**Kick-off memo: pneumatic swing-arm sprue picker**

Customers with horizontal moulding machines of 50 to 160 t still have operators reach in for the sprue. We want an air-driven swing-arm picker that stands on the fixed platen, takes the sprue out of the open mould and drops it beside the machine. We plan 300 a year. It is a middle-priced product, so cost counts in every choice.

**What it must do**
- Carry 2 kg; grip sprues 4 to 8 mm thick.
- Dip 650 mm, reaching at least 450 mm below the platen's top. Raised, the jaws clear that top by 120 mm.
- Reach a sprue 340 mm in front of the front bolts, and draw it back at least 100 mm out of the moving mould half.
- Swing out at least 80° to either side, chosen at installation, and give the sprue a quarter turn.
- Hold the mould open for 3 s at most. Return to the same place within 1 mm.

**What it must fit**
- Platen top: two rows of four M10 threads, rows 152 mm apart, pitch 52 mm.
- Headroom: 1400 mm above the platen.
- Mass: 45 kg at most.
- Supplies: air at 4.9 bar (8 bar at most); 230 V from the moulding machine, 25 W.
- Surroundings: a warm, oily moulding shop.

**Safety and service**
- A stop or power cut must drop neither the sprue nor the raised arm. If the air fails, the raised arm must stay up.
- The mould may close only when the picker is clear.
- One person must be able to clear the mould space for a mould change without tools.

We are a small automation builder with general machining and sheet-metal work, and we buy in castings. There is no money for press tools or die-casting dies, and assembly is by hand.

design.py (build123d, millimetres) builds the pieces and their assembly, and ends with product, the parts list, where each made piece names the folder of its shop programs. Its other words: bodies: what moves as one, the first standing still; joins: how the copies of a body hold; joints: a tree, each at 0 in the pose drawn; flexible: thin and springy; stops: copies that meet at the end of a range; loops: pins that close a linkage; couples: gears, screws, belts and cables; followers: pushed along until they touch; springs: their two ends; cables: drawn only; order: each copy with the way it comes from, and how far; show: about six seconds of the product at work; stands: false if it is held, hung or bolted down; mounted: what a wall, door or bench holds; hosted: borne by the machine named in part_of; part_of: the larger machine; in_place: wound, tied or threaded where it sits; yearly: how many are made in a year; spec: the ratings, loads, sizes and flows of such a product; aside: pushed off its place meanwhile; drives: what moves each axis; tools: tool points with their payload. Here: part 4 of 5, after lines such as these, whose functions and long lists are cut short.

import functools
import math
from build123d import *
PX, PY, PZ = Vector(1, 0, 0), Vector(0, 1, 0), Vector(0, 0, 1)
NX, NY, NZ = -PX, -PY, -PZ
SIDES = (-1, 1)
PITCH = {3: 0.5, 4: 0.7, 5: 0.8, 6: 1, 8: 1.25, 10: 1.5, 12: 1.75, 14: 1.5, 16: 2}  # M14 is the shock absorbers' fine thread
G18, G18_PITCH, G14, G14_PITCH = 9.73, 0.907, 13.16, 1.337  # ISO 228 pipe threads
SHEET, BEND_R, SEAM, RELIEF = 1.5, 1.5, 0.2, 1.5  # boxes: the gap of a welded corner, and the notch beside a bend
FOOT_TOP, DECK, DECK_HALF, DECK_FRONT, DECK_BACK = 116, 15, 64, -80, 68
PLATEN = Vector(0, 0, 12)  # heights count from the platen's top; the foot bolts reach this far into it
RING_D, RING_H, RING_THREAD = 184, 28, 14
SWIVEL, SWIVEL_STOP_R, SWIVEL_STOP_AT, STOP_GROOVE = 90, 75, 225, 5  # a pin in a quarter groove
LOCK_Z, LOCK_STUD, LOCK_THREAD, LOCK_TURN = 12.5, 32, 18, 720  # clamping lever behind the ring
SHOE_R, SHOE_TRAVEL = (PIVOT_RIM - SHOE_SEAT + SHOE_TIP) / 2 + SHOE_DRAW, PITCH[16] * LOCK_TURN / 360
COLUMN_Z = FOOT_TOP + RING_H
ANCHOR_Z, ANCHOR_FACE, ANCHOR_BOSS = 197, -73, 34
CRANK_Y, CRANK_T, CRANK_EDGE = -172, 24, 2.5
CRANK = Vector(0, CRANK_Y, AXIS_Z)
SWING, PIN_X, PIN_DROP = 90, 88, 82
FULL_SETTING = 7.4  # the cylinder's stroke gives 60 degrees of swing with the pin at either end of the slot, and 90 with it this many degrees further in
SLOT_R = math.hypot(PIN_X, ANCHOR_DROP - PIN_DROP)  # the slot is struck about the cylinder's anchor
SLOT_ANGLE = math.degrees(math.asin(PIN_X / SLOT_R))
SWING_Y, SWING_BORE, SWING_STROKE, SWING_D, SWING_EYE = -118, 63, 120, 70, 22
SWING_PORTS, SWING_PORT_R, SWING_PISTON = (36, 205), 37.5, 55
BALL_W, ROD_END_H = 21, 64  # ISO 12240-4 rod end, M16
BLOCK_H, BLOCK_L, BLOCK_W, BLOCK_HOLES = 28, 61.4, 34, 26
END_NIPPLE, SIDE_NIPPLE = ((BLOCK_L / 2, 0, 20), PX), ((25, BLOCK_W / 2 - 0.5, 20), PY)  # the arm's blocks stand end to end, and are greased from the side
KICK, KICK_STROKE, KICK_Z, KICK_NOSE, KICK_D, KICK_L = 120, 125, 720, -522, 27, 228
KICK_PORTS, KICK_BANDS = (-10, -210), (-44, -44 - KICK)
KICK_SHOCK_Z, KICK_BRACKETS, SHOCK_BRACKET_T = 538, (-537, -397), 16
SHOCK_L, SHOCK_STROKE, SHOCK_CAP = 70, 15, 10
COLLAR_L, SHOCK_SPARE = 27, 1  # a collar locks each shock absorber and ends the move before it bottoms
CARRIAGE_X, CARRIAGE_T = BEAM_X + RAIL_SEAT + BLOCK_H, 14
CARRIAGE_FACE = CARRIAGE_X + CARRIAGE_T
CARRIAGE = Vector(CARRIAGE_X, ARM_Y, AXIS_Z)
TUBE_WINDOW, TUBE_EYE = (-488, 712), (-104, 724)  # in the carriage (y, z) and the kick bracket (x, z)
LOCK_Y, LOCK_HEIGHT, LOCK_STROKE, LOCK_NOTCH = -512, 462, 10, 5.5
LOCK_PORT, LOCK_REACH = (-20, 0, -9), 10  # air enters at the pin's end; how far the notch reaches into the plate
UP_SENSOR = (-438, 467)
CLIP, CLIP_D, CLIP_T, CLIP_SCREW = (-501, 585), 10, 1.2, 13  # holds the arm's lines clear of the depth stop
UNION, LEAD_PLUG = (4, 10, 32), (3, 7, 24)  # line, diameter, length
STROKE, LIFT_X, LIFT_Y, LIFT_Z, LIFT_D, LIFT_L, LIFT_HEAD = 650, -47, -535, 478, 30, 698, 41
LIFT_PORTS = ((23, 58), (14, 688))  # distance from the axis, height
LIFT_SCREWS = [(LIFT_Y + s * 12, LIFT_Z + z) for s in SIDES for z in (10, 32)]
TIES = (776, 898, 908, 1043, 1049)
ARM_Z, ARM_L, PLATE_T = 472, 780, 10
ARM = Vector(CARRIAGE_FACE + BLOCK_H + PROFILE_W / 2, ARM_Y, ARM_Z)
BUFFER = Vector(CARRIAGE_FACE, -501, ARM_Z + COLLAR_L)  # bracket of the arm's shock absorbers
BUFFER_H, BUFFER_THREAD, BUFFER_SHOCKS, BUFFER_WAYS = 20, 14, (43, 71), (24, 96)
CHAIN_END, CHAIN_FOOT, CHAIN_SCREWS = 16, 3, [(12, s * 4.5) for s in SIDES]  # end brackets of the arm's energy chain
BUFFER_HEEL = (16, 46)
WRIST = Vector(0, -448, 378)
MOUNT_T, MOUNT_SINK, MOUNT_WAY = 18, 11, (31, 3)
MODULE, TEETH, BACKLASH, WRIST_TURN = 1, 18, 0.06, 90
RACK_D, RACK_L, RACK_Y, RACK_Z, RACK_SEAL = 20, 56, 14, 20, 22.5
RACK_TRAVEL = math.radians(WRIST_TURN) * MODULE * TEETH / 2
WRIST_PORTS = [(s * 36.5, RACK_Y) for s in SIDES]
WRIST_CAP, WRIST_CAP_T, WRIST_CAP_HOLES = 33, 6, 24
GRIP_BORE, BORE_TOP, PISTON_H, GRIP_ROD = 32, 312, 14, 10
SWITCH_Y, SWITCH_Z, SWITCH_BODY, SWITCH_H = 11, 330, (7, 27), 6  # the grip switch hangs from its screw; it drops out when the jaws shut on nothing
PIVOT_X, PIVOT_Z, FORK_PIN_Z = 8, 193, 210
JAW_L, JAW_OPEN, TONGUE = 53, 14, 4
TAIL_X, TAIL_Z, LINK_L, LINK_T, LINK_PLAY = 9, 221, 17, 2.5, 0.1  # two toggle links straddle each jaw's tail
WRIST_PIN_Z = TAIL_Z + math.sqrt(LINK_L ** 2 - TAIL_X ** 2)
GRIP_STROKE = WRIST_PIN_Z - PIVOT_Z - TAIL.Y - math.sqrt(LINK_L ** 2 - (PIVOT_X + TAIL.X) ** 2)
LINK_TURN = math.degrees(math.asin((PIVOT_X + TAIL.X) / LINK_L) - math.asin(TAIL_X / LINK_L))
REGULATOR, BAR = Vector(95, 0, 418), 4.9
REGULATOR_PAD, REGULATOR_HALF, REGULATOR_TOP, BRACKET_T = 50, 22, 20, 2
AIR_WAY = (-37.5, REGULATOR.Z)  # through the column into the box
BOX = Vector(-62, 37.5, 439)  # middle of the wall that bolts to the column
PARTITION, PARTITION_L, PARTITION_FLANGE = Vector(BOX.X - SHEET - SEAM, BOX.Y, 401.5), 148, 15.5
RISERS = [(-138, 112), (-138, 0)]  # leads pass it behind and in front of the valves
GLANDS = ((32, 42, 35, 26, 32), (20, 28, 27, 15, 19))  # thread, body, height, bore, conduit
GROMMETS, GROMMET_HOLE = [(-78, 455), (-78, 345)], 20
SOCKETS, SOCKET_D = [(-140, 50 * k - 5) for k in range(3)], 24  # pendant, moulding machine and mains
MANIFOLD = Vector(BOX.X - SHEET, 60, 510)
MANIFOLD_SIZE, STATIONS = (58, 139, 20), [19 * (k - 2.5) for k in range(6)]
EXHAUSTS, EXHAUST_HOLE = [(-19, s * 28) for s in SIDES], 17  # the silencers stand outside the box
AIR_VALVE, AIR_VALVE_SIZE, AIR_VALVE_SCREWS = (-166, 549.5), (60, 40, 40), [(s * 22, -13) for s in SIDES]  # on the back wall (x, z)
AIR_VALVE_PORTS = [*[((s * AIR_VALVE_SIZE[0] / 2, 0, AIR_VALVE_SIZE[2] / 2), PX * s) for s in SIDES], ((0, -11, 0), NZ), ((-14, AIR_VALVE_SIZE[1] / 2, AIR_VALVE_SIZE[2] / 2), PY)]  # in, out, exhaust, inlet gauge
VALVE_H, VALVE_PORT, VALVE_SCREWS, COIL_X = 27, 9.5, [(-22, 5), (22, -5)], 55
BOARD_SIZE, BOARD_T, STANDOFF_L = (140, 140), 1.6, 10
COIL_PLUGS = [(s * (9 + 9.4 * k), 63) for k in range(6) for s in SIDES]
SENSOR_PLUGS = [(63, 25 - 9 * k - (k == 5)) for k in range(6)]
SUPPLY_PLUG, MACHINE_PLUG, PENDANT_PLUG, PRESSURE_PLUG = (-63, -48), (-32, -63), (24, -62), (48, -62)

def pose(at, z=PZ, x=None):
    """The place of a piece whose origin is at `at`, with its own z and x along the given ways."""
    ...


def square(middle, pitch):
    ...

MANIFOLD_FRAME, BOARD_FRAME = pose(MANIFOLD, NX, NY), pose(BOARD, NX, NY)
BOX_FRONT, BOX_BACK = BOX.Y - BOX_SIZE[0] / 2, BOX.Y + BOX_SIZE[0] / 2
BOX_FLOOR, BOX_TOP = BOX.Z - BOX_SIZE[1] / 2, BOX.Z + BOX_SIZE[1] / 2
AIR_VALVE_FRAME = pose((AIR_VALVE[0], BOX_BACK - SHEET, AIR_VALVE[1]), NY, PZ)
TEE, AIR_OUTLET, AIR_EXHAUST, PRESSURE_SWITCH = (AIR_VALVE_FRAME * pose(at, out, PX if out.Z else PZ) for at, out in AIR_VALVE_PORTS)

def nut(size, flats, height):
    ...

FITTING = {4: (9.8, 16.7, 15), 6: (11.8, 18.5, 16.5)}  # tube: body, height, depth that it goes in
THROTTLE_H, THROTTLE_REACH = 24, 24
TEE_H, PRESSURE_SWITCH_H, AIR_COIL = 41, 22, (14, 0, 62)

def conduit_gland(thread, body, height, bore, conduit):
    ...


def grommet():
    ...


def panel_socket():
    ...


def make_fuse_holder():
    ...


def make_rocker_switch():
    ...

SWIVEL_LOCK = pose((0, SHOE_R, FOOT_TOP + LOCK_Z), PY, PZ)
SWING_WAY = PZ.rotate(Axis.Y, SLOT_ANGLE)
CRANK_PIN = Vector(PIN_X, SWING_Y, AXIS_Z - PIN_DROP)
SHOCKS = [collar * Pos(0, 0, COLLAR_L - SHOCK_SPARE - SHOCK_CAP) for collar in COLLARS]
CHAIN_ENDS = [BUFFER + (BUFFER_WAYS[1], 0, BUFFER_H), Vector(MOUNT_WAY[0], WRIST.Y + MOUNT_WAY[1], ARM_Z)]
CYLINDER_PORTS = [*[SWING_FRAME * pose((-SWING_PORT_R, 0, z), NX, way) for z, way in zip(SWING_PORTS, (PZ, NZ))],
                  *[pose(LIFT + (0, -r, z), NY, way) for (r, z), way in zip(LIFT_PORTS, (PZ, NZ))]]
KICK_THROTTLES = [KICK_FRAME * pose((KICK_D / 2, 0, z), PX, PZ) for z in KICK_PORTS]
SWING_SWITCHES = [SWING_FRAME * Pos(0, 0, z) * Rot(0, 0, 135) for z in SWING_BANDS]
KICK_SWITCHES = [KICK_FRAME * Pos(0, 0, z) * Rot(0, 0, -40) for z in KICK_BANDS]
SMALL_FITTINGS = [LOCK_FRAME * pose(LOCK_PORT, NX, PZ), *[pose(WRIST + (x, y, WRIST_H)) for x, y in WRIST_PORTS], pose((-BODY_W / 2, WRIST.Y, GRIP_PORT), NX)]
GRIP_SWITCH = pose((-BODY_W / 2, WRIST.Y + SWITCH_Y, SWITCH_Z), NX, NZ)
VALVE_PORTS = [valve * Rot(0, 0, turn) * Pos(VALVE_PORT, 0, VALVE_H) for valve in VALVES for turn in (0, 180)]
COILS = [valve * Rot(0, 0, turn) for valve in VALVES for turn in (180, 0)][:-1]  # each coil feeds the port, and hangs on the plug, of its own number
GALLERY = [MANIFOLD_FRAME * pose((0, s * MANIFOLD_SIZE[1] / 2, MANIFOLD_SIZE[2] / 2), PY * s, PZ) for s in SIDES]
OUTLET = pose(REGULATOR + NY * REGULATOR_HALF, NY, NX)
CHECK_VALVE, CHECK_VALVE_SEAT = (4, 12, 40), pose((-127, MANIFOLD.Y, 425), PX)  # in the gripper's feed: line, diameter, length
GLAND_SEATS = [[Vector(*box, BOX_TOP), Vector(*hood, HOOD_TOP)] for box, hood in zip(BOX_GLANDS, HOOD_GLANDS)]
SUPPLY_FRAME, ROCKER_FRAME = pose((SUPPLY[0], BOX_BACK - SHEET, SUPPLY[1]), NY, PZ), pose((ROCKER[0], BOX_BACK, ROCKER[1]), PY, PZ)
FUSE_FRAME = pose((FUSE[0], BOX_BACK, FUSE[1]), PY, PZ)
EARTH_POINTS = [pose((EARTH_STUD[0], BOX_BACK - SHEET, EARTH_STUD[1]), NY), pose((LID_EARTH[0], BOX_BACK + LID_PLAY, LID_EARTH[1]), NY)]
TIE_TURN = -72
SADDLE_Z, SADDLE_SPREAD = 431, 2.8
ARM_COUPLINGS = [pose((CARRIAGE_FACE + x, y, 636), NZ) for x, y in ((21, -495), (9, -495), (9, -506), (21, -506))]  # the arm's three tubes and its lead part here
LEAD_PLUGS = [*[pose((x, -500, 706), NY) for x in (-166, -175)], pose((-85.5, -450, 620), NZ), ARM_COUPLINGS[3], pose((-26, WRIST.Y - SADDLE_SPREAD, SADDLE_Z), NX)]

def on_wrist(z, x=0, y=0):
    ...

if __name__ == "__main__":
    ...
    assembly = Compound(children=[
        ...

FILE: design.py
        ROCKER_FRAME * make_rocker_switch(),  # Mains switch-1
        FUSE_FRAME * make_fuse_holder(),  # Fuse holder-1
        FUSE_FRAME * Pos(0, 0, -SHEET - 4) * nut(12, 15, 4),  # Fuse nut-1
        pose((*SOCKETS[0], BOX_FLOOR), NZ) * panel_socket(),  # Pendant socket-1
        pose((*SOCKETS[1], BOX_FLOOR), NZ) * panel_socket(),  # Machine socket-1
        pose((*SOCKETS[2], BOX_FLOOR), NZ) * panel_socket(),  # Mains inlet-1
        *[Pos(x, y, BOX_FLOOR + SHEET) * nut(SOCKET_D, 30, 4) for x, y in SOCKETS],  # Socket nut
        *[pose(at, way) * grommet() for at, way in [*[((x, BOX_FRONT, z), NY) for x, z in GROMMETS], ((BOX.X, *AIR_WAY), PX), *[((x, y, PARTITION.Z + SHEET), PZ) for x, y in RISERS]]],  # Grommet
        *[Pos(at) * conduit_gland(*GLANDS[0]) for at in GLAND_SEATS[0]],  # Large gland
        *[Pos(at) * conduit_gland(*GLANDS[1]) for at in GLAND_SEATS[1]],  # Small gland
        *[pose(at + NZ * SHEET, NZ) * nut(32, 38, 6) for at in GLAND_SEATS[0]],  # Large gland nut
        *[pose(at + NZ * SHEET, NZ) * nut(20, 25, 5) for at in GLAND_SEATS[1]],  # Small gland nut
    ])
    for copy in assembly.children:
        copy.move(Pos(PLATEN))


# ================================================================ tubes and leads
def point(at):
    """A place given from the platen, in the product's frame."""
    return list(PLATEN + at)


def on(body, *points):
    """Points (place, way) of a line on that body."""
    return [(body, Vector(at), Vector(way).normalized()) for at, way in points]


def mouth(body, place, at, way):
    """Where a line leaves a fitting, plug or switch."""
    start = (place * Pos(at)).position
    return on(body, (start, (place * Pos(Vector(at) + way)).position - start))


def back(points):
    return [(body, at, -way) for body, at, way in reversed(points)]


def beside(points, radius, angle):
    """One line of a bundle that follows the points; the bundle starts upright."""
    out, last, line = Vector(radius, 0, 0).rotate(Axis.Z, angle), points[0][2], []
    for body, at, way in points:
        out, last = out - (last + way) * (out.dot(way) / (1 + last.dot(way))), way
        line.append((body, at + out, way))
    return line


def cable(name, d, *parts, finish="black plastic"):
    return {"name": name, "d": d, "finish": finish, "through": [[body, [round(v, 2) for v in point(at)], [round(v, 3) for v in way]] for part in parts for body, at, way in part]}


def straight(body, place, tube):
    return mouth(body, place, (0, 0, FITTING[tube][1]), PZ)


def elbow(body, place):
    return mouth(body, place, (THROTTLE_REACH, 0, THROTTLE_H), PX)


def plug(at):
    return mouth("column", BOARD_FRAME, (*at, BOARD_T), PZ) + mouth("column", BOARD_FRAME, (*at, 12), PZ)


def terminal(k):
    return mouth("column", SUPPLY_FRAME, (37, 7.62 * (k - 2), 12), PX)


def socket(k, x=0, y=0):
    return on("column", ((SOCKETS[k][0] + x, SOCKETS[k][1] + y, BOX_FLOOR + 14), PZ))


AIR_CONDUIT = (on("column", (GLAND_SEATS[0][0] + PZ * GLANDS[0][2], PZ), ((-150, 65, 910), (-2, -1, 4)))  # its slack for swing and kick bows away from the arm
               + on("carriage", ((-255, -115, 1085), (0, -9, 4)), ((-170, -330, 1080), (4, -7, -4)), (GLAND_SEATS[0][1] + PZ * GLANDS[0][2], NZ)))
WIRE_CONDUIT = (on("column", (GLAND_SEATS[1][0] + PZ * GLANDS[1][2], PZ), ((-85, 62, 865), (0, -1, 1)))
                + on("carriage", ((-91, -150, 998), (0, -10, 8)), ((-97, -335, 1098), NY), ((-100, -440, 969), (0, -2, -10)), (GLAND_SEATS[1][1] + PZ * GLANDS[1][2], NZ)))
AIR_TRUNK = on("column", (GLAND_SEATS[0][0] + NZ * 12, PZ)) + AIR_CONDUIT + on("carriage", (GLAND_SEATS[0][1] + NZ * 11, NZ))
WIRE_TRUNK = on("column", (GLAND_SEATS[1][0] + NZ * 12, PZ)) + WIRE_CONDUIT + on("carriage", (GLAND_SEATS[1][1] + NZ * 11, NZ))
WAY_DOWN, WAY_UP = (BUFFER + PX * x for x in BUFFER_WAYS)
LOOP_R, LOOP_Z = (WRIST.Y + MOUNT_WAY[1] - BUFFER.Y) / 2, 870
LOOP = on("arm", ((WAY_UP.X, BUFFER.Y, LOOP_Z), PZ), ((WAY_UP.X, BUFFER.Y + LOOP_R, LOOP_Z + LOOP_R), PY), (on_wrist(LOOP_Z, *MOUNT_WAY), NZ))  # it rolls at half the arm's speed
ARM_TRUNK = (on("carriage", ((-104, TUBE_WINDOW[0], 734), NZ), ((CARRIAGE_X - 3, *TUBE_WINDOW), PX), ((CARRIAGE_FACE, *TUBE_WINDOW), PX), ((CARRIAGE_FACE + 16, -490, 694), NZ),
                *[((CARRIAGE_FACE + CLIP_T + CLIP_D / 2, CLIP[0], CLIP[1] + z), NZ) for z in (7, -6)], (WAY_DOWN + PZ * BUFFER_HEEL[1], NZ),
                (WAY_DOWN + PZ * BUFFER_H, NZ), (WAY_DOWN, NZ), *[(BUFFER + (x, -18, -18), PX) for x in BUFFER_SHOCKS], (WAY_UP, PZ), (WAY_UP + PZ * BUFFER_H, PZ))
             + LOOP + on("arm", (on_wrist(520, *MOUNT_WAY), NZ)))
GRIP_TRUNK = on("arm", (on_wrist(ARM_Z + 4, *MOUNT_WAY), NZ), (on_wrist(445, *MOUNT_WAY), NZ), (on_wrist(SADDLE_Z, 16), NX), (on_wrist(SADDLE_Z, -40), NX), (on_wrist(398, -101), (-1, 0, -1)))


def air(k, start):
    """From the valves through the large conduit into the carriage box."""
    _, at, way = start[0]
    return start + on("column", ((at.X - 10 if abs(way.Y) > 0.5 else -184 + 5 * k, at.Y + 14 * way.Y, at.Z + 45), PZ)) + beside(AIR_TRUNK, 8.2, 45 * k)


def riser(side, lane, top):
    """Up through a grommet of the partition."""
    return beside(on("column", *[((*RISERS[side], z), PZ) for z in (PARTITION.Z - 5, top)]), 5, 40 * lane)


def signal(k):
    """From the board through the small conduit into the carriage box."""
    return plug(SENSOR_PLUGS[k]) + riser(1, 3 + k, 560) + beside(WIRE_TRUNK, 3.5, 90 * k)


def coupled(body, place, length):
    return [spot for s in SIDES for spot in mouth(body, place, (0, 0, s * length / 2), PZ)]


def arm_line(k):
    """From the carriage box through its coupling and the energy chain onto the arm."""
    line = beside(ARM_TRUNK, 2.9, 90 * k)
    return line[:4] + coupled("carriage", ARM_COUPLINGS[k], UNION[2]) + line[4:]


def main_elbow(place):
    return mouth("column", place, (23.5, 0, 15.5), PX)


def front_wall(k, up):
    """Out through a grommet in the front of the box."""
    return on("column", *[((GROMMETS[k][0], BOX_FRONT + y, GROMMETS[k][1] + up), NY) for y in (6, -3)])


# Supplies
#   air, 0.49 MPa (0.8 at most), 13 normal litres a cycle: venting shut-off, filter regulator, 8 mm tube, tee, soft-start and dump valve, manifold; 6 mm tubes to the swing
#     and vertical cylinders, 4 mm tubes to the kick cylinder, wrist, gripper and drop lock; a throttle meters each axis's exhaust, and all exhausts leave the box
#     The gripper's station is fed from the tee through a check valve, and its own valve keeps its place, so a stop drops nothing.
#   230 V, 0.3 A: mains inlet, fuse, two-pole mains switch, power supply, all under the partition; earth to the stud, the lower lid, the supply and its minus
#   24 V, 1.1 A, 0.68 A drawn at most: power supply to J1 of the relay board, fused there; it feeds the pendant (J2) and the six switches (J17 to J22)
#   5 V, 30 mA: U1 on the board, for the controller (U2) and the pendant's line driver (U3)
#   24 V behind the stop chain, 0.5 A: twelve valve coils of 0.063 A, seven at once (Q1 to Q12, J5 to J16), and the permit relays (Q13 to Q16, J3)
# The stop chain is wired in series: the pendant's stop button (J2), the moulding machine's stop and its gate (J3), the pressure switch (J4), and the master relay K1,
#   which holds itself and is reset at the pendant. When it opens, the four axis valves shut and hold their cylinders, the manifold is dumped and the lock pin springs out.
#   The throttles' buttons vent the cylinders for setting. On a start the air valve fills them slowly; the lock pin is drawn only then, with the arm carried.
# The mould-close permit also passes relay K6, which only the arm-up sensor or the swung-out switch pulls in.
# The pendant has the keys, the screen and the stop and reset buttons and is a unit of its own: its lead ends at the pendant socket.
CABLES = [
    cable("air conduit", GLANDS[0][4], AIR_CONDUIT),
    cable("wire conduit", GLANDS[1][4], WIRE_CONDUIT),
    cable("energy chain 10 x 10, R28", 13, on("carriage", (CHAIN_ENDS[0] + PZ * CHAIN_END, PZ)), LOOP, on("arm", (CHAIN_ENDS[1] + PZ * CHAIN_END, NZ))),
    cable("air supply tube", 8, main_elbow(OUTLET), on("column", ((BOX.X - 6, *AIR_WAY), NX), ((-150, *AIR_WAY), NX), ((-198, 15, 450), (0, 2, 1)), ((-194, 60, 490), (1, 3, 2))), back(main_elbow(TEE))),
    cable("manifold tube", 8, main_elbow(AIR_OUTLET), on("column", ((-126, MANIFOLD.Y, 595), PX)), back(main_elbow(GALLERY[1]))),
    cable("grip supply tube", 4, mouth("column", TEE, (0, 0, TEE_H), PZ), on("column", ((-168, 82, 428), NY)), coupled("column", CHECK_VALVE_SEAT, CHECK_VALVE[2]), back(main_elbow(GALLERY[0]))),
    cable("swing out tube", 6, straight("column", VALVE_PORTS[2], 6), on("column", ((-162, 15, 468), (0, -3, -1)), ((-115, -30, 452), PX)), front_wall(0, -3.5),
          on("swing barrel", ((-44, -104, 425), (0.2, -0.2, -1))), back(elbow("swing barrel", CYLINDER_PORTS[0]))),
    cable("swing in tube", 6, straight("column", VALVE_PORTS[3], 6), on("column", ((-172, 22, 474), (0, -3, -1)), ((-115, -30, 459), PX)), front_wall(0, 3.5),
          on("column", ((-74, -108, 420), NZ)), on("swing barrel", ((-42, -114, 340), (1, -0.2, -0.2))), back(elbow("swing barrel", CYLINDER_PORTS[1]))),
    cable("arm down tube", 6, air(0, straight("column", VALVE_PORTS[4], 6)), on("carriage", ((TUBE_EYE[0] + 3.4, KICK_NOSE + 14, TUBE_EYE[1]), NY), ((TUBE_EYE[0] + 3.4, -545, TUBE_EYE[1]), NY), ((-76, -572, 714), PX)),
          on("carriage", *[(Vector(LIFT_D / 2 + 3.2, 0, z).rotate(Axis.Z, TIE_TURN) + (LIFT_X, LIFT_Y, 0), PZ) for z in (TIES[0] - 4, TIES[-1] + 4)]), back(elbow("carriage", CYLINDER_PORTS[3]))),
    cable("arm up tube", 6, air(1, straight("column", VALVE_PORTS[5], 6)), on("carriage", ((TUBE_EYE[0] - 3.4, KICK_NOSE + 14, TUBE_EYE[1]), NY), ((TUBE_EYE[0] - 3.4, -540, TUBE_EYE[1]), NY), ((-94, -572, 696), (0.5, -0.1, -1)),
          ((-60, -578, 630), (0.45, 0, -1))), back(elbow("carriage", CYLINDER_PORTS[2]))),
    cable("kick back tube", 4, air(3, straight("column", VALVE_PORTS[7], 4)), back(mouth("carriage", KICK_THROTTLES[0], (18.5, 0, 10), PX))),
    cable("kick forward tube", 4, air(2, straight("column", VALVE_PORTS[6], 4)), on("carriage", ((-156, -515, 711), NY), ((-152, -600, 718), NY)), back(mouth("carriage", KICK_THROTTLES[1], (18.5, 0, 10), PX))),
    cable("wrist back tube", 4, air(5, elbow("column", VALVE_PORTS[9])), arm_line(0), back(straight("arm", SMALL_FITTINGS[2], 4)[:1] + on("arm", (on_wrist(ARM_Z + 3, *WRIST_PORTS[1]), PZ)))),
    cable("wrist turn tube", 4, air(4, elbow("column", VALVE_PORTS[8])), arm_line(1), on("arm", (on_wrist(500, 0, RACK_Y - 1), NX), (on_wrist(ARM_Z + 3, *WRIST_PORTS[0]), NZ)), back(straight("arm", SMALL_FITTINGS[1], 4))),
    cable("grip tube", 4, air(-1, straight("column", VALVE_PORTS[0], 4)), arm_line(2), beside(GRIP_TRUNK, SADDLE_SPREAD, 90), on("gripper", (on_wrist(340, -112), (0.6, 0, -1))), back(straight("gripper", SMALL_FITTINGS[3], 4))),
    cable("drop lock tube", 4, air(6, straight("column", VALVE_PORTS[10], 4)), on("carriage", ((-85.5, -470, 690), NZ), ((-85.5, -470, 565), NZ), ((-86, -510, 514), NY), ((-88, -570, 483), NZ)),
          back(straight("carriage", SMALL_FITTINGS[0], 4))),

    *[cable("swing switch lead", 3, plug(SENSOR_PLUGS[k]), on("column", ((-110 - 4 * k, -46, 330), PZ), ((-95, -46, GROMMETS[1][1] + 2 * s), PX)), front_wall(1, 2 * s),
            back(mouth("swing barrel", SWING_SWITCHES[1 - k], (SWING_D / 2 + 4.5, 0, 11), PZ))) for k, s in enumerate(SIDES)],
    *[cable("kick switch lead", 3, signal(2 + k), on("carriage", ((-156 - 6 * k, -466, 716), (-1, -1, -0.7))), coupled("carriage", LEAD_PLUGS[k], LEAD_PLUG[2]), on("carriage", *[((-150, -590, 699), NY)] * k),
            back(mouth("carriage", KICK_SWITCHES[k], (KICK_D / 2 + 4.5, 0, 11), PZ))) for k in range(2)],
    cable("grip switch lead", 3, signal(4), arm_line(3), beside(GRIP_TRUNK, SADDLE_SPREAD, 270), on("gripper", (on_wrist(342, -110), (0.7, 0, -1)), (on_wrist(282, -46, SWITCH_Y), PX)),
          back(mouth("gripper", GRIP_SWITCH, (SWITCH_BODY[1], 0, SWITCH_H / 2), PX))),
    cable("arm up sensor lead", 3, signal(5), on("carriage", ((-85.5, -450, 690), NZ), ((-85.5, -450, 565), NZ), ((-122, -442, 490), NZ)), back(on("carriage", ((CARRIAGE_FACE - 35, *UP_SENSOR), NX)))),
    *[cable("valve coil lead, 2 cores", 3, plug(at), riser(k % 2, k // 2, coil.position.Z - 14), back(mouth("column", coil, (COIL_X, 0, VALVE_H + 14), PZ)), finish="grey plastic")
      for k, (at, coil) in enumerate(zip(COIL_PLUGS, COILS))],
    cable("air valve lead, 2 cores", 3, plug(COIL_PLUGS[11]), riser(0, 6, 440), on("column", ((-152, 88, 515), PZ)), back(mouth("column", AIR_VALVE_FRAME, (0, 0, AIR_COIL[2] - 8), NX)), finish="grey plastic"),
    cable("pressure switch lead, 2 cores", 3, plug(PRESSURE_PLUG), on("column", ((-120, 20, 310), (0, 1, 1))), riser(0, 7, 440), back(mouth("column", PRESSURE_SWITCH, (0, -8, PRESSURE_SWITCH_H - 6), NY)), finish="grey plastic"),
    cable("pendant harness, 9 cores", 5, socket(0), back(plug(PENDANT_PLUG)[:1] + mouth("column", BOARD_FRAME, (PENDANT_PLUG[0] - 3, PENDANT_PLUG[1] + 10, 42), PZ)), finish="grey plastic"),
    cable("machine harness, 16 cores", 6, socket(1), back(plug(MACHINE_PLUG)[:1] + mouth("column", BOARD_FRAME, (MACHINE_PLUG[0], MACHINE_PLUG[1] + 11, 42), PZ)), finish="grey plastic"),
    cable("mains live core", 2.5, socket(2, -5, -3), on("column", ((-158, 88, 290), PZ)), back(mouth("column", FUSE_FRAME, (-3.5, 0, -33), NZ)), finish="brown plastic"),
    cable("fused live core", 2.5, mouth("column", FUSE_FRAME, (3.5, 0, -33), NZ), on("column", ((-157, 98, 340), PZ)), back(mouth("column", ROCKER_FRAME, (7.5, -4, -20), NZ)), finish="brown plastic"),
    cable("mains neutral core", 2.5, socket(2, 5, -3), on("column", ((-144, 85, 320), PZ)), back(mouth("column", ROCKER_FRAME, (7.5, 4, -20), NZ)), finish="blue plastic"),
    *[cable("switched mains core", 2.5, mouth("column", ROCKER_FRAME, (-0.5, 8 * k - 4, -20), NZ), on("column", ((-146 + 8 * k, 112, 336), NZ)), back(terminal(4 - k)), finish=colour) for k, colour in enumerate(("brown plastic", "blue plastic"))],
    cable("24 V lead, 2 cores", 4, terminal(0), on("column", ((-112, 112, 320), NY), ((-110, 90, 290), NZ)), back(plug(SUPPLY_PLUG)), finish="red plastic"),
    *[cable("earth wire", 2.5, mouth("column", EARTH_POINTS[0], (0, 0, 8.5), PZ), *rest, finish="green plastic") for rest in (
        (back(socket(2, 0, 6)),), (on("column", ((-120, 120, 326), (-1, 0, -1))), back(terminal(2))),
        (on("column", ((-114, 118, 322), (-0.5, 0, -1))), back(terminal(1))), (on("column", ((-165, 92, 372), NX)), back(mouth("column", EARTH_POINTS[1], (0, 0, 8.5), PZ))))],
]


# ================================================================ product
def made(folder, material, finish, *threads):
    return {"folder": folder, "material": material, "finish": finish, **({"threads": list(threads)} if threads else {})}


def bought(name, material, finish, grams, *threads):
    return {"bought": name, "material": material, "finish": finish, "grams": grams, **({"threads": list(threads)} if threads else {})}


def thread(male, d, pitch, start, way, length):
    return {"male": male, "d": d, "pitch": pitch, "from": list(Vector(start)), "to": list(Vector(start) + way * length)}


def male(d, pitch, start, way, length):
    return thread(True, d, pitch, start, way, length)


def female(d, pitch, start, way, length):
    return thread(False, d, pitch, start, way, length)


def copies(name, last, first=1):
    return [f"{name}-{k}" for k in range(first, last + 1)]


def put(way, travel, *names, **more):
    return {"put": list(names), "from": list(way), "travel": travel, **more}


def group(name, first, *steps):
    return {"group": name, "steps": [{"put": first}, *steps]}


def joint(name, kind, parent, child, at, axis, limits=None, **more):
    return {"name": name, "type": kind, "on": parent, "moves": child, "at": point(at), "axis": list(axis), **({"range": limits} if limits else {}), **more}


def flow(inlet, outlet, bore):
    return {"of": "air", "bar": BAR, "in": point(inlet), "out": point(outlet), "bore": bore}


def ring_pair(name):
    return [f"{name} bearing inner ring-1", f"{name} bearing outer ring-1"]


ORIGIN = (0, 0, 0)
# The castings come from the foundry in temper T6, and the 42CrMo4 is bought hardened and tempered to about 30 HRC
ALLOY, CASTING, EXTRUSION, SHEET_ALLOY, STEEL = "aluminium 6061-T6", "aluminium A356", "aluminium 6063-T6", "aluminium 5052-H32", "steel C45"
WHITE, CLEAR_ANODISED, DARK_ANODISED, BLACK = "white paint", "anodised aluminium", "dark grey anodised aluminium", "black plastic"
SWING_UNIT = f"round air cylinder {SWING_BORE} x {SWING_STROKE}, rear eye, cushioned, magnetic piston, 1870 N at 6 bar"
KICK_UNIT = f"round air cylinder 20 x {KICK_STROKE}, cushioned, magnetic piston, 188 N at 6 bar"
LIFT_UNIT = f"slim air cylinder 25 x {STROKE}, block head with ducted port, magnetic piston, 295 N at 6 bar"
LOCK_UNIT = f"compact air cylinder 25 x {LOCK_STROKE}, spring extended, with pull knob"
GUIDE_UNIT = "profile rail and carriage 15, standard, cut to length, 11.4 kN"
SHOCK_UNIT = f"hydraulic shock absorber M14 x 1.5, stroke {SHOCK_STROKE}, 15 J, spring return"
ROD_END_UNIT = "rod end for air cylinders, female M16, bore 16, slim head of 38"
REGULATOR_UNIT = "filter regulator G1/4, 40 um, 0.5 to 8.5 bar, with gauge"
VALVE_UNIT = "manifold solenoid valve 5/3, closed centre, G1/8, 24 V DC 1.5 W, two coils, with gasket"
GRIP_VALVE_UNIT = "manifold solenoid valve 5/2, G1/8, 24 V DC 1.5 W, two coils, with gasket"
LOCK_VALVE_UNIT = "manifold solenoid valve 5/2, G1/8, 24 V DC 1.5 W, spring return, with gasket"
VALVE_UNITS = {"Valve": VALVE_UNIT, "Grip valve": GRIP_VALVE_UNIT, "Lock valve": LOCK_VALVE_UNIT}
PIPE_STUD = male(G18, G18_PITCH, ORIGIN, NZ, 6)
FASTENERS = {
    "ISO4762 M10x35": ["Foot bolt"], "ISO4762 M8x40": ["Hub screw", "Beam screw"], "ISO4762 M8x25": ["Flange screw"], "ISO4762 M8x20": ["Pivot screw"],
    "ISO4762 M8x16": ["Pin screw"], "ISO4762 M6x20": ["Buffer screw"], "ISO4762 M6x10": ["Box screw"], "ISO4762 M5x20": ["Gripper screw"],
    "ISO4762 M5x16": ["Carriage screw", "Plate screw", "Wrist screw", "Mount screw", "Depth stop screw"], "ISO4762 M5x12": ["Head screw", "Bracket screw"], "ISO4762 M5x8": ["Centre screw"],
    "ISO4762 M4x20": ["Rail screw", "Pinch screw"], "ISO4762 M4x12": ["Block screw", "End cap screw", "Carriage box screw", "Wrist cap screw", "Fork screw", "Manifold screw", "Ramp screw"],
    "ISO4762 M3x35": ["Valve screw"], "ISO7380 M5x10": ["Pinion screw"], "ISO7380 M4x10": ["Earth stud", "Clip screw"], "ISO7380 M4x8": ["Cover screw", "Lid screw", "Keeper screw", "Air valve screw"],
    "ISO7380 M3x8": ["Chain screw"], "ISO7380 M3x6": ["Switch screw", "Board screw"], "ISO7380 M3x4": ["Supply screw"], "ISO4026 M6x35": ["Wrist stop screw"],
    "ISO7089 M12": ["Crank washer"], "ISO7089 M10": ["Foot washer"], "ISO7089 M8": ["Rod washer"], "ISO7040 M12": ["Crank nut"], "ISO4032 M4": ["Earth nut"],
    "ISO4035 M16x1.5": ["Rod end nut"], "ISO4035 M8": ["Kick rod nut"], "ISO4035 M8x1": ["Sensor nut"],
    "ISO2338 8x20": ["Swivel stop pin"], "ISO2338 5x32": ["Pivot pin"], "ISO2338 4x32": ["Fork pin"], "ISO2338 6x16": ["Flange dowel"], "ISO2338 4x16": ["Mount dowel"],
    "CLINCH M4": ["Clinch nut"], "STANDOFF M3x10": ["Standoff"], "ORING 16x2": ["Rack seal"], "ORING 21x2": ["Cap seal"], "ORING 28x2": ["Piston seal"], "MAGNET 20x3": ["Piston magnet"],
}
STROKE_ENDS = [("kick", KICK, "Kick stop-1"), ("kick", 0, "Kick stop-2"), ("vertical", STROKE, "Depth stop-1"), ("vertical", 0, "Bottom plate-1")]
BEARINGS = {"Front": ("6008-2RS, 40 x 68 x 15, 17.8 kN", 190), "Rear": ("6007-2RS, 35 x 62 x 14, 16.8 kN", 150)}

product = {
    "name": "Pneumatic swing-arm sprue picker robot",
    "yearly": 300,
    "pieces": {
        "Foot": made("foot", CASTING, WHITE),
        "Swivel ring": made("swivel_ring", STEEL, "blackened steel", female(16, PITCH[16], (0, RING_D / 2, LOCK_Z), NY, LOCK_THREAD)),
        "Swivel pivot": made("swivel_pivot", STEEL, "blackened steel"),
        "Column": made("column", CASTING, WHITE, female(16, 2, (0, ANCHOR_FACE, ANCHOR_Z - COLUMN_Z), PY, 24)),
        "Front cover": made("front_cover", ALLOY, WHITE),
        "Rear cover": made("rear_cover", SHEET_ALLOY, WHITE),
        "Swing shaft": made("swing_shaft", STEEL, "blackened steel"),
        "Bearing spacer": made("bearing_spacer", ALLOY, "aluminium"),
        "Crank": made("crank", CASTING, WHITE),
        "Crank pin": made("crank_pin", STEEL, "zinc steel"),
        "Anchor pin": made("anchor_pin", STEEL, "zinc steel", male(16, 2, (0, 0, -4), NZ, 19)),
        "Beam": made("beam", EXTRUSION, WHITE),
        "End cap": made("end_cap", "ABS", "white plastic"),
        "Kick stop": made("kick_stop", ALLOY, CLEAR_ANODISED),
        "Rod anchor": made("rod_anchor", ALLOY, CLEAR_ANODISED),
        "Carriage": made("carriage", ALLOY, CLEAR_ANODISED),
        "Kick bracket": made("kick_bracket", ALLOY, CLEAR_ANODISED),
        "Shock bracket": made("shock_bracket", ALLOY, CLEAR_ANODISED, female(14, PITCH[14], (0, -SHOCK_BRACKET_T / 2, 0), PY, SHOCK_BRACKET_T)),
        "Cylinder steady": made("cylinder_steady", ALLOY, CLEAR_ANODISED),
        "Buffer bracket": made("buffer_bracket", ALLOY, CLEAR_ANODISED, *[female(14, PITCH[14], (x, 0, 0), PZ, BUFFER_H) for x in BUFFER_SHOCKS]),
        "Carriage box": made("carriage_box", SHEET_ALLOY, WHITE),
        "Arm profile": made("arm_profile", EXTRUSION, CLEAR_ANODISED),
        "Top plate": made("top_plate", ALLOY, CLEAR_ANODISED),
        "Bottom plate": made("bottom_plate", ALLOY, CLEAR_ANODISED),
        "Floating nut": made("floating_nut", "stainless steel 303", "stainless steel"),
        "Depth stop": made("depth_stop", ALLOY, CLEAR_ANODISED),
        "Arm cover": made("arm_cover", SHEET_ALLOY, WHITE),
        "Wrist mount": made("wrist_mount", ALLOY, CLEAR_ANODISED),
        "Wrist body": made("wrist_body", ALLOY, CLEAR_ANODISED),
        "Wrist cap": made("wrist_cap", ALLOY, CLEAR_ANODISED, female(6, PITCH[6], ORIGIN, PZ, WRIST_CAP_T)),
        "Rack piston": made("rack_piston", "stainless steel 303", "stainless steel"),
        "Wrist pinion": made("wrist_pinion", "alloy steel 42CrMo4", "blackened steel"),
        "Gripper clamp": made("gripper_clamp", ALLOY, DARK_ANODISED),
        "Gripper body": made("gripper_body", ALLOY, CLEAR_ANODISED),
        "Gripper fork": made("gripper_fork", ALLOY, DARK_ANODISED),
        "Gripper piston": made("gripper_piston", "stainless steel 303", "stainless steel"),
        "Gripper spring": made("gripper_spring", "spring steel", "spring steel"),
        "Jaw": made("jaw", "alloy steel 42CrMo4", "blackened steel"),
        "Toggle link": made("toggle_link", "alloy steel 42CrMo4", "blackened steel"),
        "Control box": made("control_box", SHEET_ALLOY, WHITE),
        "Box lid": made("box_lid", SHEET_ALLOY, WHITE),
        "Regulator bracket": made("regulator_bracket", "steel DC01", "black paint"),
        "Relay board": made("relay_board", "FR4", "green"),
        "Lock shoe": made("lock_shoe", "brass C360", "brass"),
        "Lock ramp": made("lock_ramp", STEEL, "blackened steel"),
        "Piston head": made("piston_head", "acetal (POM)", "white plastic"),
        "Valve lid": made("valve_lid", SHEET_ALLOY, WHITE),
        "Partition": made("partition", SHEET_ALLOY, WHITE),

        **{name: {"bought": standard} for standard, names in FASTENERS.items() for name in names},
        "Foot bolt": {"bought": "ISO4762 M10x35", "hosted": True},
        "Pin washer": bought("large washer ISO 7093 M8, 8.4 x 24 x 2", "mild steel", "zinc steel", 6),
        "Keeper washer": bought("large washer ISO 7093 M4, 4.3 x 12 x 1", "mild steel", "zinc steel", 0.8),
        "Pinion washer": bought("large washer ISO 7093 M5, 5.3 x 15 x 1.2", "mild steel", "zinc steel", 1.5),
        "Dog screw": bought("set screw with dog point ISO 4028 M6 x 12, 45H", "steel", "blackened steel", 1.6, male(6, 1, ORIGIN, NZ, 8)),
        "Link pin": bought("hardened dowel pin 4 m6 x 14, steel, ISO 8734", "hardened steel, 60 HRC", "ground steel", 1.4),
        "Rod bush": bought("wrapped composite bush 10 x 12 x 12", "mild steel strip with sintered bronze and PTFE lining", "tin-plated steel", 3.1),
        "Guide ring": {**bought("split piston guide ring 32 x 29 x 2.5, filled PTFE", "PTFE", "brown plastic", 1), "flexible": True},
        "Key": bought("parallel key DIN6885 A 14 x 9 x 56, steel C45", STEEL, "bright steel", 52),
        "Shaft nut": bought("self-locking shaft nut KM7, M35 x 1.5", "mild steel", "zinc steel", 60, female(35, 1.5, ORIGIN, PZ, 8)),
        "Nose nut": bought("cylinder nose nut M22 x 1.5", "mild steel", "zinc steel", 14, female(22, 1.5, ORIGIN, PZ, 7)),
        "Sealing nut": bought("sealing lock nut M6 with polyamide ring", "mild steel", "zinc steel", 3, female(6, 1, ORIGIN, PZ, 6)),
        "Beam slot nut": bought("T-slot nut for profile, slot 8, M8, steel", "mild steel", "zinc steel", 12.6, female(8, 1.25, (0, 0, 1.2), NZ, 7.6)),
        "Arm slot nut": bought("T-slot nut for profile, slot 6, M5, steel", "mild steel", "zinc steel", 6.4, female(5, 0.8, (0, 0, 0.9), NZ, 5.9)),
        "Swivel nipple": bought("grease nipple M6 x 5.5, DIN 71412 A, straight, 7 across flats", "zinc steel", "zinc steel", 3.1, male(6, 1, ORIGIN, NZ, 5.5)),
        "Block nipple": bought("grease nipple M4 for size 15 guide blocks, straight", "brass", "nickel", 1.2, male(4, 0.7, ORIGIN, NZ, 3.5)),
        "Dowel sleeve": bought("hollow dowel 10 x 8.4 x 14, ground steel", "steel", "ground steel", 2.5),
        "Swivel lever": bought("adjustable clamping lever M16 x 32, lever 108 mm, zinc", "zinc die casting", "black paint", 290, male(16, 2, ORIGIN, NZ, LOCK_STUD)),
        "Clamping lever": bought("adjustable clamping lever M8 x 20, lever 63 mm, zinc", "zinc die casting", "black paint", 81, male(8, 1.25, ORIGIN, NZ, 20)),
        **{f"{name} bearing {ring} ring": bought(f"sealed ball bearing {size}", "bearing steel", "ground steel", share * grams) for name, (size, grams) in BEARINGS.items() for ring, share in (("inner", 0.3), ("outer", 0.7))},
        **{f"{name} bearing {ring} ring": {"bought": "BEARING 6001"} for name in ("Upper", "Lower") for ring in ("inner", "outer")},
        "Rod end": bought(ROD_END_UNIT, "zinc steel", "zinc steel", 157, female(16, 1.5, (0, 0, -ROD_END_H), PZ, 28)),
        "Rod end ball": bought(ROD_END_UNIT, "bearing steel", "chrome", 53),
        "Kick rail": bought(GUIDE_UNIT, "bearing steel", "ground steel", 1030),
        "Arm rail": bought(GUIDE_UNIT, "bearing steel", "ground steel", 1130),
        **{name: bought(GUIDE_UNIT, "bearing steel", "ground steel", 180, female(4, 0.7, nipple, -out, 5), *[female(4, 0.7, (x, y, BLOCK_H), NZ, 5) for x, y in square((0, 0), BLOCK_HOLES)])
           for name, (nipple, out) in (("Kick block", END_NIPPLE), ("Arm block", SIDE_NIPPLE))},

        "Swing cylinder": bought(SWING_UNIT, "aluminium", "#a4a8ac paint", 950, *[female(G18, G18_PITCH, (-SWING_PORT_R, 0, z), PX, 8) for z in SWING_PORTS]),
        "Swing cylinder rod": bought(SWING_UNIT, "steel", "chrome", 690, male(16, 1.5, (0, 0, SLOT_R - ROD_END_H + 22), NZ, 34)),
        "Kick cylinder": bought(KICK_UNIT, "aluminium", "#a4a8ac paint", 190, male(22, 1.5, ORIGIN, PZ, 20), *[female(5, 0.8, (KICK_D / 2, 0, z), NX, 6) for z in KICK_PORTS]),
        "Kick cylinder rod": bought(KICK_UNIT, "stainless steel", "chrome", 95, male(8, 1.25, (0, 0, 24), PZ, 20)),
        "Vertical cylinder": bought(LIFT_UNIT, "aluminium", "#e4e6ea paint", 420, *[female(G18, G18_PITCH, (0, -r, z), PY, 6.5) for r, z in LIFT_PORTS]),
        "Vertical cylinder head": bought(LIFT_UNIT, "aluminium", "black paint", 85, *[female(5, 0.8, (CARRIAGE_FACE - LIFT_X, y - LIFT_Y, z - LIFT_Z), PX, 9) for y, z in LIFT_SCREWS]),
        "Vertical cylinder rod": bought(LIFT_UNIT, "stainless steel", "chrome", 440, male(8, 1.25, (0, 0, ARM_Z + 1.8 - LIFT_Z), NZ, 11)),
        "Drop lock": bought(LOCK_UNIT, "aluminium", "#e4e6ea paint", 150, female(5, 0.8, LOCK_PORT, PX, 5), *[female(5, 0.8, (s * 14, 14, 0), NZ, 10) for s in SIDES]),
        "Drop lock pin": bought(LOCK_UNIT, "steel", "blackened steel", 50),
        "Shock absorber": bought(SHOCK_UNIT, "steel", "blackened steel", 62, male(14, 1.5, ORIGIN, NZ, SHOCK_L)),
        "Shock plunger": bought(SHOCK_UNIT, "steel", "blackened steel", 8),
        "Stop collar": bought("stop collar for shock absorber, M14 x 1.5", "steel", "blackened steel", 33, female(14, 1.5, ORIGIN, PZ, COLLAR_L)),
        "Chain bracket": bought("end bracket for a 10 x 10 energy chain", "PA6", BLACK, 2),
        "Throttle": bought("one-way throttle elbow G1/8, 6 mm tube, meter-out, with residual-pressure button", "brass", "nickel", 27, PIPE_STUD),
        "Kick throttle": bought("one-way throttle elbow M5, 4 mm tube, meter-out, with residual-pressure button", "brass", "nickel", 11, male(5, 0.8, ORIGIN, NZ, 4)),
        "Outlet elbow": bought("push-in elbow G1/4, 8 mm tube, swivelling, 10 bar", "brass", "nickel", 22, male(G14, G14_PITCH, ORIGIN, NZ, 7)),
        "Small fitting": bought("push-in fitting M5 with sealing washer, 4 mm tube, straight, 10 bar", "brass", "nickel", 7.7, male(5, 0.8, ORIGIN, NZ, 4)),
        **{f"Fitting {tube} mm": bought(f"push-in pneumatic fitting G1/8, {tube} mm tube, straight, 10 bar", "brass", "nickel", grams, PIPE_STUD) for tube, grams in ((4, 13), (6, 14))},
        "Valve throttle 4 mm": bought("one-way throttle elbow G1/8, 4 mm tube, for valve ports: free flow to the tube, with residual-pressure button", "brass", "nickel", 25, PIPE_STUD),
        **{f"Elbow {tube} mm": bought(f"push-in elbow G1/8, {tube} mm tube, 15.5 high, swivelling, 10 bar", "brass", "nickel", grams, PIPE_STUD) for tube, grams in ((4, 13), (8, 18))},
        "Tube union": bought("push-in straight union, 4 mm tube, 10 bar", "PBT", BLACK, 4),
        "Check valve": bought("push-in non-return valve, 4 mm tube, 10 bar", "PBT", BLACK, 8),
        "Air valve": bought("soft-start and dump solenoid valve 3/2, G1/8, 24 V DC 1.5 W, vented without power", "aluminium", "aluminium", 220,
                            *[female(G18, G18_PITCH, at, -out, 8) for at, out in AIR_VALVE_PORTS], *[female(4, 0.7, (x, y, 0), PZ, 9) for x, y in AIR_VALVE_SCREWS]),
        "Pressure switch": bought("miniature pressure switch G1/8, opens under 0.4 MPa, contact 24 V 2 A", "brass", "nickel", 30, PIPE_STUD),
        "Supply tee": bought("push-in run tee G1/8, 8 mm tube, with a 4 mm reducer in the run, 10 bar", "brass", "nickel", 22, PIPE_STUD),
        "Port plug": bought("hexagon blanking plug G1/8", "brass", "brass", 8, PIPE_STUD),
        "Silencer": bought("sintered silencer G1/8", "brass", "brass", 10, PIPE_STUD),
        "Regulator body": bought(REGULATOR_UNIT, "aluminium", "#c8c4b8 paint", 190, male(36, 1.5, (0, 0, REGULATOR_TOP), PZ, 12), *[female(G14, G14_PITCH, (0, s * REGULATOR_HALF, 0), NY * s, 11) for s in SIDES],
                                 *[female(8, 1, (0, 0, z), PZ, 10) for z in (REGULATOR_TOP + 2, -REGULATOR_TOP - 6)], male(36, 1.5, (0, 0, -REGULATOR_TOP), NZ, 6)),
        "Regulator knob": bought(REGULATOR_UNIT, "acetal (POM)", BLACK, 40, male(8, 1, (0, 0, REGULATOR_TOP + 12), NZ, 8)),
        "Filter bowl": bought(REGULATOR_UNIT, "PC", "clear", 27, female(36, 1.5, (0, 0, -REGULATOR_TOP), NZ, 7), female(8, 1, (0, 0, -REGULATOR_TOP - 78), PZ, 5)),
        "Filter element": bought(REGULATOR_UNIT, "sintered bronze", "brass", 20, male(8, 1, (0, 0, -REGULATOR_TOP - 6), PZ, 8)),
        "Filter drain": bought(REGULATOR_UNIT, "acetal (POM)", BLACK, 3, male(8, 1, (0, 0, -REGULATOR_TOP - 78), PZ, 5)),
        "Regulator nut": bought("regulator panel nut M36 x 1.5", "acetal (POM)", BLACK, 6, female(36, 1.5, ORIGIN, PZ, 8)),
        "Air inlet": bought("hand slide shut-off valve 3/2, venting, G1/4, with quick coupler plug", "brass", "brass", 150, male(G14, G14_PITCH, ORIGIN, NZ, 9)),
        "Manifold": bought("valve manifold, 6 stations, G1/8, bottom exhausts, with zone disc", "aluminium", "aluminium", 350,
                           *[female(G18, G18_PITCH, (0, s * MANIFOLD_SIZE[1] / 2, MANIFOLD_SIZE[2] / 2), NY * s, 8) for s in SIDES],
                           *[female(G18, G18_PITCH, (x, y, 0), PZ, 8) for x, y in EXHAUSTS],
                           *[female(3, 0.5, (x, y + at, MANIFOLD_SIZE[2]), NZ, 9) for at in STATIONS for x, y in VALVE_SCREWS]),
        **{name: bought(unit, "aluminium", "aluminium", 60, *[female(G18, G18_PITCH, (s * VALVE_PORT, 0, VALVE_H), NZ, 8) for s in SIDES]) for name, unit in VALVE_UNITS.items()},
        **{f"{name} coil": bought(unit, "pa6 over copper", BLACK, 60) for name, unit in VALVE_UNITS.items()},

        "Swing switch": bought("reed position sensor 24 V, 2-wire, with band clip for a 70 mm barrel", "PA6", "dark grey plastic", 14),
        "Kick switch": bought("reed position sensor 24 V, 2-wire, with band clip for a 27 mm barrel", "PA6", BLACK, 9),
        "Grip switch": bought("reed position sensor 24 V, 2-wire, with slotted lug", "PA6", "grey plastic", 4),
        "Arm up sensor": bought("inductive proximity sensor M8 x 1, 24 V, NPN, factor 1: 2 mm on aluminium", "brass", "nickel", 14, male(8, 1, ORIGIN, PZ, 36)),
        "Power supply": bought("enclosed power supply 24 V 25 W, 1.1 A, 78 x 51 x 28", "aluminium", "aluminium", 170, *[female(3, 0.5, (s * 27.5, 0, 0), PZ, 3) for s in SIDES]),
        "Mains switch": bought("rectangular rocker switch 21 x 24, cut-out 19.2 x 22, 2-pole, 6 A", "pa66", BLACK, 6.5),
        "Fuse holder": bought("shock-safe panel fuse holder 5 x 20, M12 x 1, with fuse T1A 250 V", "pa66", BLACK, 6, male(12, 1, ORIGIN, NZ, 10)),
        "Fuse nut": bought("panel lock nut M12 x 1", "pa66", BLACK, 0.5, female(12, 1, ORIGIN, PZ, 4)),
        "Pendant socket": bought("keyed circular panel socket, 9 poles, M24 x 1", "zinc", "nickel", 32, male(SOCKET_D, 1, ORIGIN, NZ, 14)),
        "Machine socket": bought("keyed circular panel socket, 16 poles, 60 V 5 A, M24 x 1", "zinc", "nickel", 32, male(SOCKET_D, 1, ORIGIN, NZ, 14)),
        "Mains inlet": bought("keyed circular mains inlet, 2 poles and leading earth, 250 V 10 A, M24 x 1", "pa66", BLACK, 18, male(SOCKET_D, 1, ORIGIN, NZ, 14)),
        "Lead plug": bought("keyed in-line plug and socket, 3 poles, latching, 30 V 2 A", "pa66", BLACK, 2),
        "Line clip": {**bought("nylon P-clip 10 mm, 10 wide, M4, black", "PA6", BLACK, 0.8), "flexible": True},
        "Socket nut": bought("panel lock nut M24 x 1", "brass", "nickel", 10, female(SOCKET_D, 1, ORIGIN, PZ, 4)),
        "Grommet": bought("rubber grommet for a 20 mm hole, 20 x 15, 1.5 mm panel", "rubber", "black rubber", 1.9),
        "Large gland": bought("conduit gland M32 x 1.5 for 32 mm corrugated conduit", "PA6", BLACK, 28, male(32, 1.5, ORIGIN, NZ, 10)),
        "Small gland": bought("conduit gland M20 x 1.5 for 19 mm corrugated conduit", "PA6", BLACK, 11, male(20, 1.5, ORIGIN, NZ, 10)),
        "Large gland nut": bought("gland lock nut M32 x 1.5", "PA6", BLACK, 4, female(32, 1.5, ORIGIN, PZ, 6)),
        "Small gland nut": bought("gland lock nut M20 x 1.5", "PA6", BLACK, 2, female(20, 1.5, ORIGIN, PZ, 5)),
        "Cable tie": {**bought("cable tie 4.8 x 160", "PA6", BLACK, 0.8), "flexible": True},
    },
    "bodies": {
        "base": ["Foot-1", *copies("Foot washer", 4), *copies("Foot bolt", 4), "Swivel stop pin-1", "Swivel pivot-1", *copies("Pivot screw", 4)],
        "swivel lever": ["Swivel lever-1"],
        "lock shoe": ["Lock shoe-1"],
        "column": ["Column-1", "Swivel ring-1", "Swivel nipple-1", *copies("Flange dowel", 2),
                   *copies("Flange screw", 4), "Front bearing outer ring-1", "Rear bearing outer ring-1", "Front cover-1", "Rear cover-1", *copies("Head screw", 8),
                   "Anchor pin-1", "Pin washer-2", "Pin screw-2", "Regulator bracket-1", *copies("Bracket screw", 2), "Regulator body-1", "Regulator knob-1", "Filter bowl-1",
                   "Filter element-1", "Filter drain-1", "Regulator nut-1", "Air inlet-1", "Outlet elbow-1", "Control box-1", *copies("Box screw", 4), *copies("Clinch nut", 16, 3),
                   *copies("Earth stud", 2), *copies("Earth nut", 2), "Box lid-1", *copies("Lid screw", 8), "Manifold-1", *copies("Manifold screw", 4), "Grip valve-1", *copies("Valve", 4), "Lock valve-1",
                   *copies("Grip valve coil", 2), *copies("Valve coil", 8), "Lock valve coil-1", *copies("Valve screw", 12), *copies("Fitting 6 mm", 4), *copies("Fitting 4 mm", 4), *copies("Valve throttle 4 mm", 2),
                   "Elbow 4 mm-1", *copies("Elbow 8 mm", 2), "Air valve-1", *copies("Air valve screw", 2), "Pressure switch-1", "Supply tee-1", "Check valve-1", *copies("Port plug", 2),
                   "Partition-1", "Valve lid-1", "Mains inlet-1", "Fuse holder-1", "Fuse nut-1",
                   *copies("Silencer", 3), *copies("Standoff", 7), "Relay board-1", *copies("Board screw", 7), "Power supply-1", *copies("Supply screw", 2), "Mains switch-1", "Pendant socket-1",
                   "Machine socket-1", *copies("Socket nut", 3), *copies("Grommet", 5), "Large gland-1", "Small gland-1", "Large gland nut-1", "Small gland nut-1"],
        # The kick stops and the rod anchor slide in the beam's slots once their levers are slack, and so place and shorten the kick; they are listed as set
        "beam": ["Crank-1", "Swing shaft-1", "Front bearing inner ring-1", "Rear bearing inner ring-1", "Bearing spacer-1", "Shaft nut-1", "Key-1", *copies("Hub screw", 2), "Centre screw-1",
                 "Beam-1", *copies("Dowel sleeve", 2), *copies("Beam screw", 4), *copies("Kick rail", 2), *copies("Rail screw", 24), "End cap-1", *copies("End cap screw", 2), *copies("Kick stop", 2), "Rod anchor-1",
                 *copies("Beam slot nut", 3), *copies("Clamping lever", 3), "Kick cylinder rod-1", "Kick rod nut-1"],
        "crank pin": ["Crank pin-1", "Crank washer-1", "Crank nut-1", "Rod end ball-1", "Pin washer-1", "Pin screw-1"],
        "swing barrel": ["Swing cylinder-1", *copies("Swing switch", 2), *copies("Throttle", 2)],
        "swing rod": ["Swing cylinder rod-1", "Rod end nut-1", "Rod end-1"],
        "carriage": ["Carriage-1", *copies("Kick block", 4), *copies("Arm block", 2), *copies("Block nipple", 6), *copies("Block screw", 24), *copies("Carriage screw", 14), *copies("Buffer screw", 4),
                     "Kick bracket-1", "Kick cylinder-1", "Nose nut-1",
                     *copies("Kick throttle", 2), *copies("Kick switch", 2), *copies("Shock bracket", 2), "Buffer bracket-1", *copies("Shock absorber", 4), *copies("Stop collar", 4), "Chain bracket-1",
                     *copies("Chain screw", 2), "Vertical cylinder head-1", "Vertical cylinder-1", *copies("Throttle", 4, 3), "Cylinder steady-1", *copies("Cable tie", 5), "Drop lock-1", "Small fitting-1",
                     "Line clip-1", "Clip screw-1", *copies("Tube union", 3), *copies("Lead plug", 4),
                     "Arm up sensor-1", "Sensor nut-1", "Carriage box-1", *copies("Clinch nut", 2), *copies("Carriage box screw", 2), "Large gland-2", "Small gland-2", "Large gland nut-2", "Small gland nut-2"],
        **{f"plunger {k}": [f"Shock plunger-{k}"] for k in range(1, 5)},
        "lock pin": ["Drop lock pin-1"],
        # The depth stop slides in the arm's slot, and the stop screws trim the wrist's turn; they are listed as set for the full stroke
        "arm": ["Arm profile-1", "Arm rail-1", *copies("Rail screw", 37, 25), "Bottom plate-1", "Top plate-1", *copies("Plate screw", 8), "Vertical cylinder rod-1", "Floating nut-1", "Rod washer-1",
                "Lock ramp-1", *copies("Ramp screw", 2), "Depth stop-1", *copies("Arm slot nut", 3), *copies("Depth stop screw", 3), "Chain bracket-2", *copies("Chain screw", 4, 3),
                "Arm cover-1", *copies("Cover screw", 8), "Wrist mount-1", *copies("Mount dowel", 2), *copies("Mount screw", 4), "Wrist body-1",
                *copies("Wrist screw", 4), *copies("Cap seal", 2), *copies("Wrist cap", 2), *copies("Wrist cap screw", 8), *copies("Wrist stop screw", 2), *copies("Sealing nut", 2),
                "Lower bearing outer ring-1", "Upper bearing outer ring-1", *copies("Keeper washer", 2), *copies("Keeper screw", 2), *copies("Small fitting", 3, 2), "Lead plug-5"],
        "rack": ["Rack piston-1", *copies("Piston head", 2), *copies("Rack seal", 2)],
        "gripper": ["Gripper body-1", "Wrist pinion-1", "Lower bearing inner ring-1", "Upper bearing inner ring-1", "Gripper clamp-1", "Pinch screw-1", *copies("Gripper screw", 2), "Gripper fork-1",
                    *copies("Fork screw", 2), *copies("Pivot pin", 2), "Fork pin-1", "Gripper spring-1", "Grip switch-1", *copies("Switch screw", 3), "Small fitting-4",
                    "Pinion washer-1", "Pinion screw-1", "Dog screw-1", "Rod bush-1"],
        "piston": ["Gripper piston-1", "Piston seal-1", "Guide ring-1", "Piston magnet-1", "Link pin-3"],
        **{f"jaw {k}": [f"Jaw-{k}", f"Link pin-{k}"] for k in (1, 2)},
        **{f"link {k}": copies("Toggle link", 2 * k, 2 * k - 1) for k in (1, 2)},
    },
    "joints": [
        joint("swivel", "hinge", "base", "column", (0, 0, FOOT_TOP), NZ, [0, SWIVEL], holds_by=["Lock shoe-1", "Swivel pivot-1"], after={"swivel lock": LOCK_TURN, "lock shoe": SHOE_TRAVEL}),
        joint("swivel lock", "screw", "column", "swivel lever", (0, RING_D / 2, FOOT_TOP + LOCK_Z), PY, [0, LOCK_TURN], pitch=PITCH[16]),  # two turns free the shoe; turned on, the lever comes out
        joint("lock shoe", "slide", "column", "lock shoe", SWIVEL_LOCK.position, PY, [0, SHOE_TRAVEL], holds_by=["Swivel lever-1", "Lock shoe-1"], after={"swivel lock": LOCK_TURN}),  # its seat pushes it back as the column is turned
        joint("swing", "hinge", "column", "beam", CRANK, NY, [0, SWING], after={"swing setting": FULL_SETTING}),  # as far to the other side with the pin in the slot's other half
        joint("swing setting", "hinge", "beam", "crank pin", (0, CRANK_Y, ANCHOR_Z), NY, [0, 2 * SLOT_ANGLE], holds_by=["Crank pin-1", "Crank-1"]),  # the pin slides in a curved slot and its nut clamps it
        joint("swing anchor", "hinge", "column", "swing barrel", (0, SWING_Y, ANCHOR_Z), NY),
        joint("swing stroke", "slide", "swing barrel", "swing rod", CRANK_PIN, SWING_WAY, [0, SWING_STROKE]),
        joint("kick", "slide", "beam", "carriage", CARRIAGE, NY, [0, KICK]),
        joint("drop lock", "slide", "carriage", "lock pin", (CARRIAGE_X, LOCK_Y, LOCK_HEIGHT), NX, [0, LOCK_STROKE]),
        joint("vertical", "slide", "carriage", "arm", ARM, NZ, [0, STROKE], after={"drop lock": LOCK_STROKE}),
        *[joint(f"shock {k + 1}", "slide", "carriage", f"plunger {k + 1}", place.position, place.z_axis.direction, [-SHOCK_SPARE, SHOCK_STROKE - SHOCK_SPARE] if k % 2 else [-SHOCK_STROKE, 0]) for k, place in enumerate(SHOCKS)],
        joint("wrist", "hinge", "arm", "gripper", WRIST, NZ, [0, WRIST_TURN]),
        joint("wrist rack", "slide", "arm", "rack", WRIST + (0, RACK_Y, RACK_Z), PX, [0, RACK_TRAVEL]),
        joint("grip", "slide", "gripper", "piston", on_wrist(BORE_TOP), NZ, [0, round(GRIP_STROKE, 2)]),
        *[joint(f"jaw {k}", "hinge", "gripper", f"jaw {k}", on_wrist(PIVOT_Z, s * PIVOT_X), PY * s, [0, JAW_OPEN]) for k, s in ((1, 1), (2, -1))],
        *[joint(f"link {k}", "hinge", "piston", f"link {k}", on_wrist(WRIST_PIN_Z), NY * s, [0, round(LINK_TURN, 1)]) for k, s in ((1, 1), (2, -1))],
    ],
    "loops": [{"between": ["swing rod", "crank pin"], "at": point(CRANK_PIN), "axis": list(PY)},
              *[{"between": [f"link {k}", f"jaw {k}"], "at": point(on_wrist(TAIL_Z, s * TAIL_X)), "axis": list(PY)} for k, s in ((1, 1), (2, -1))]],
    "couples": [{"follows": "wrist", "drive": "wrist rack", "ratio": WRIST_TURN / RACK_TRAVEL, "between": ["Wrist pinion-1", "Rack piston-1"]}],
    "followers": [{"joint": f"shock {k + 1}", "between": [f"Shock plunger-{k + 1}", target], "toward": 1} for k, (_, _, target) in enumerate(STROKE_ENDS)],
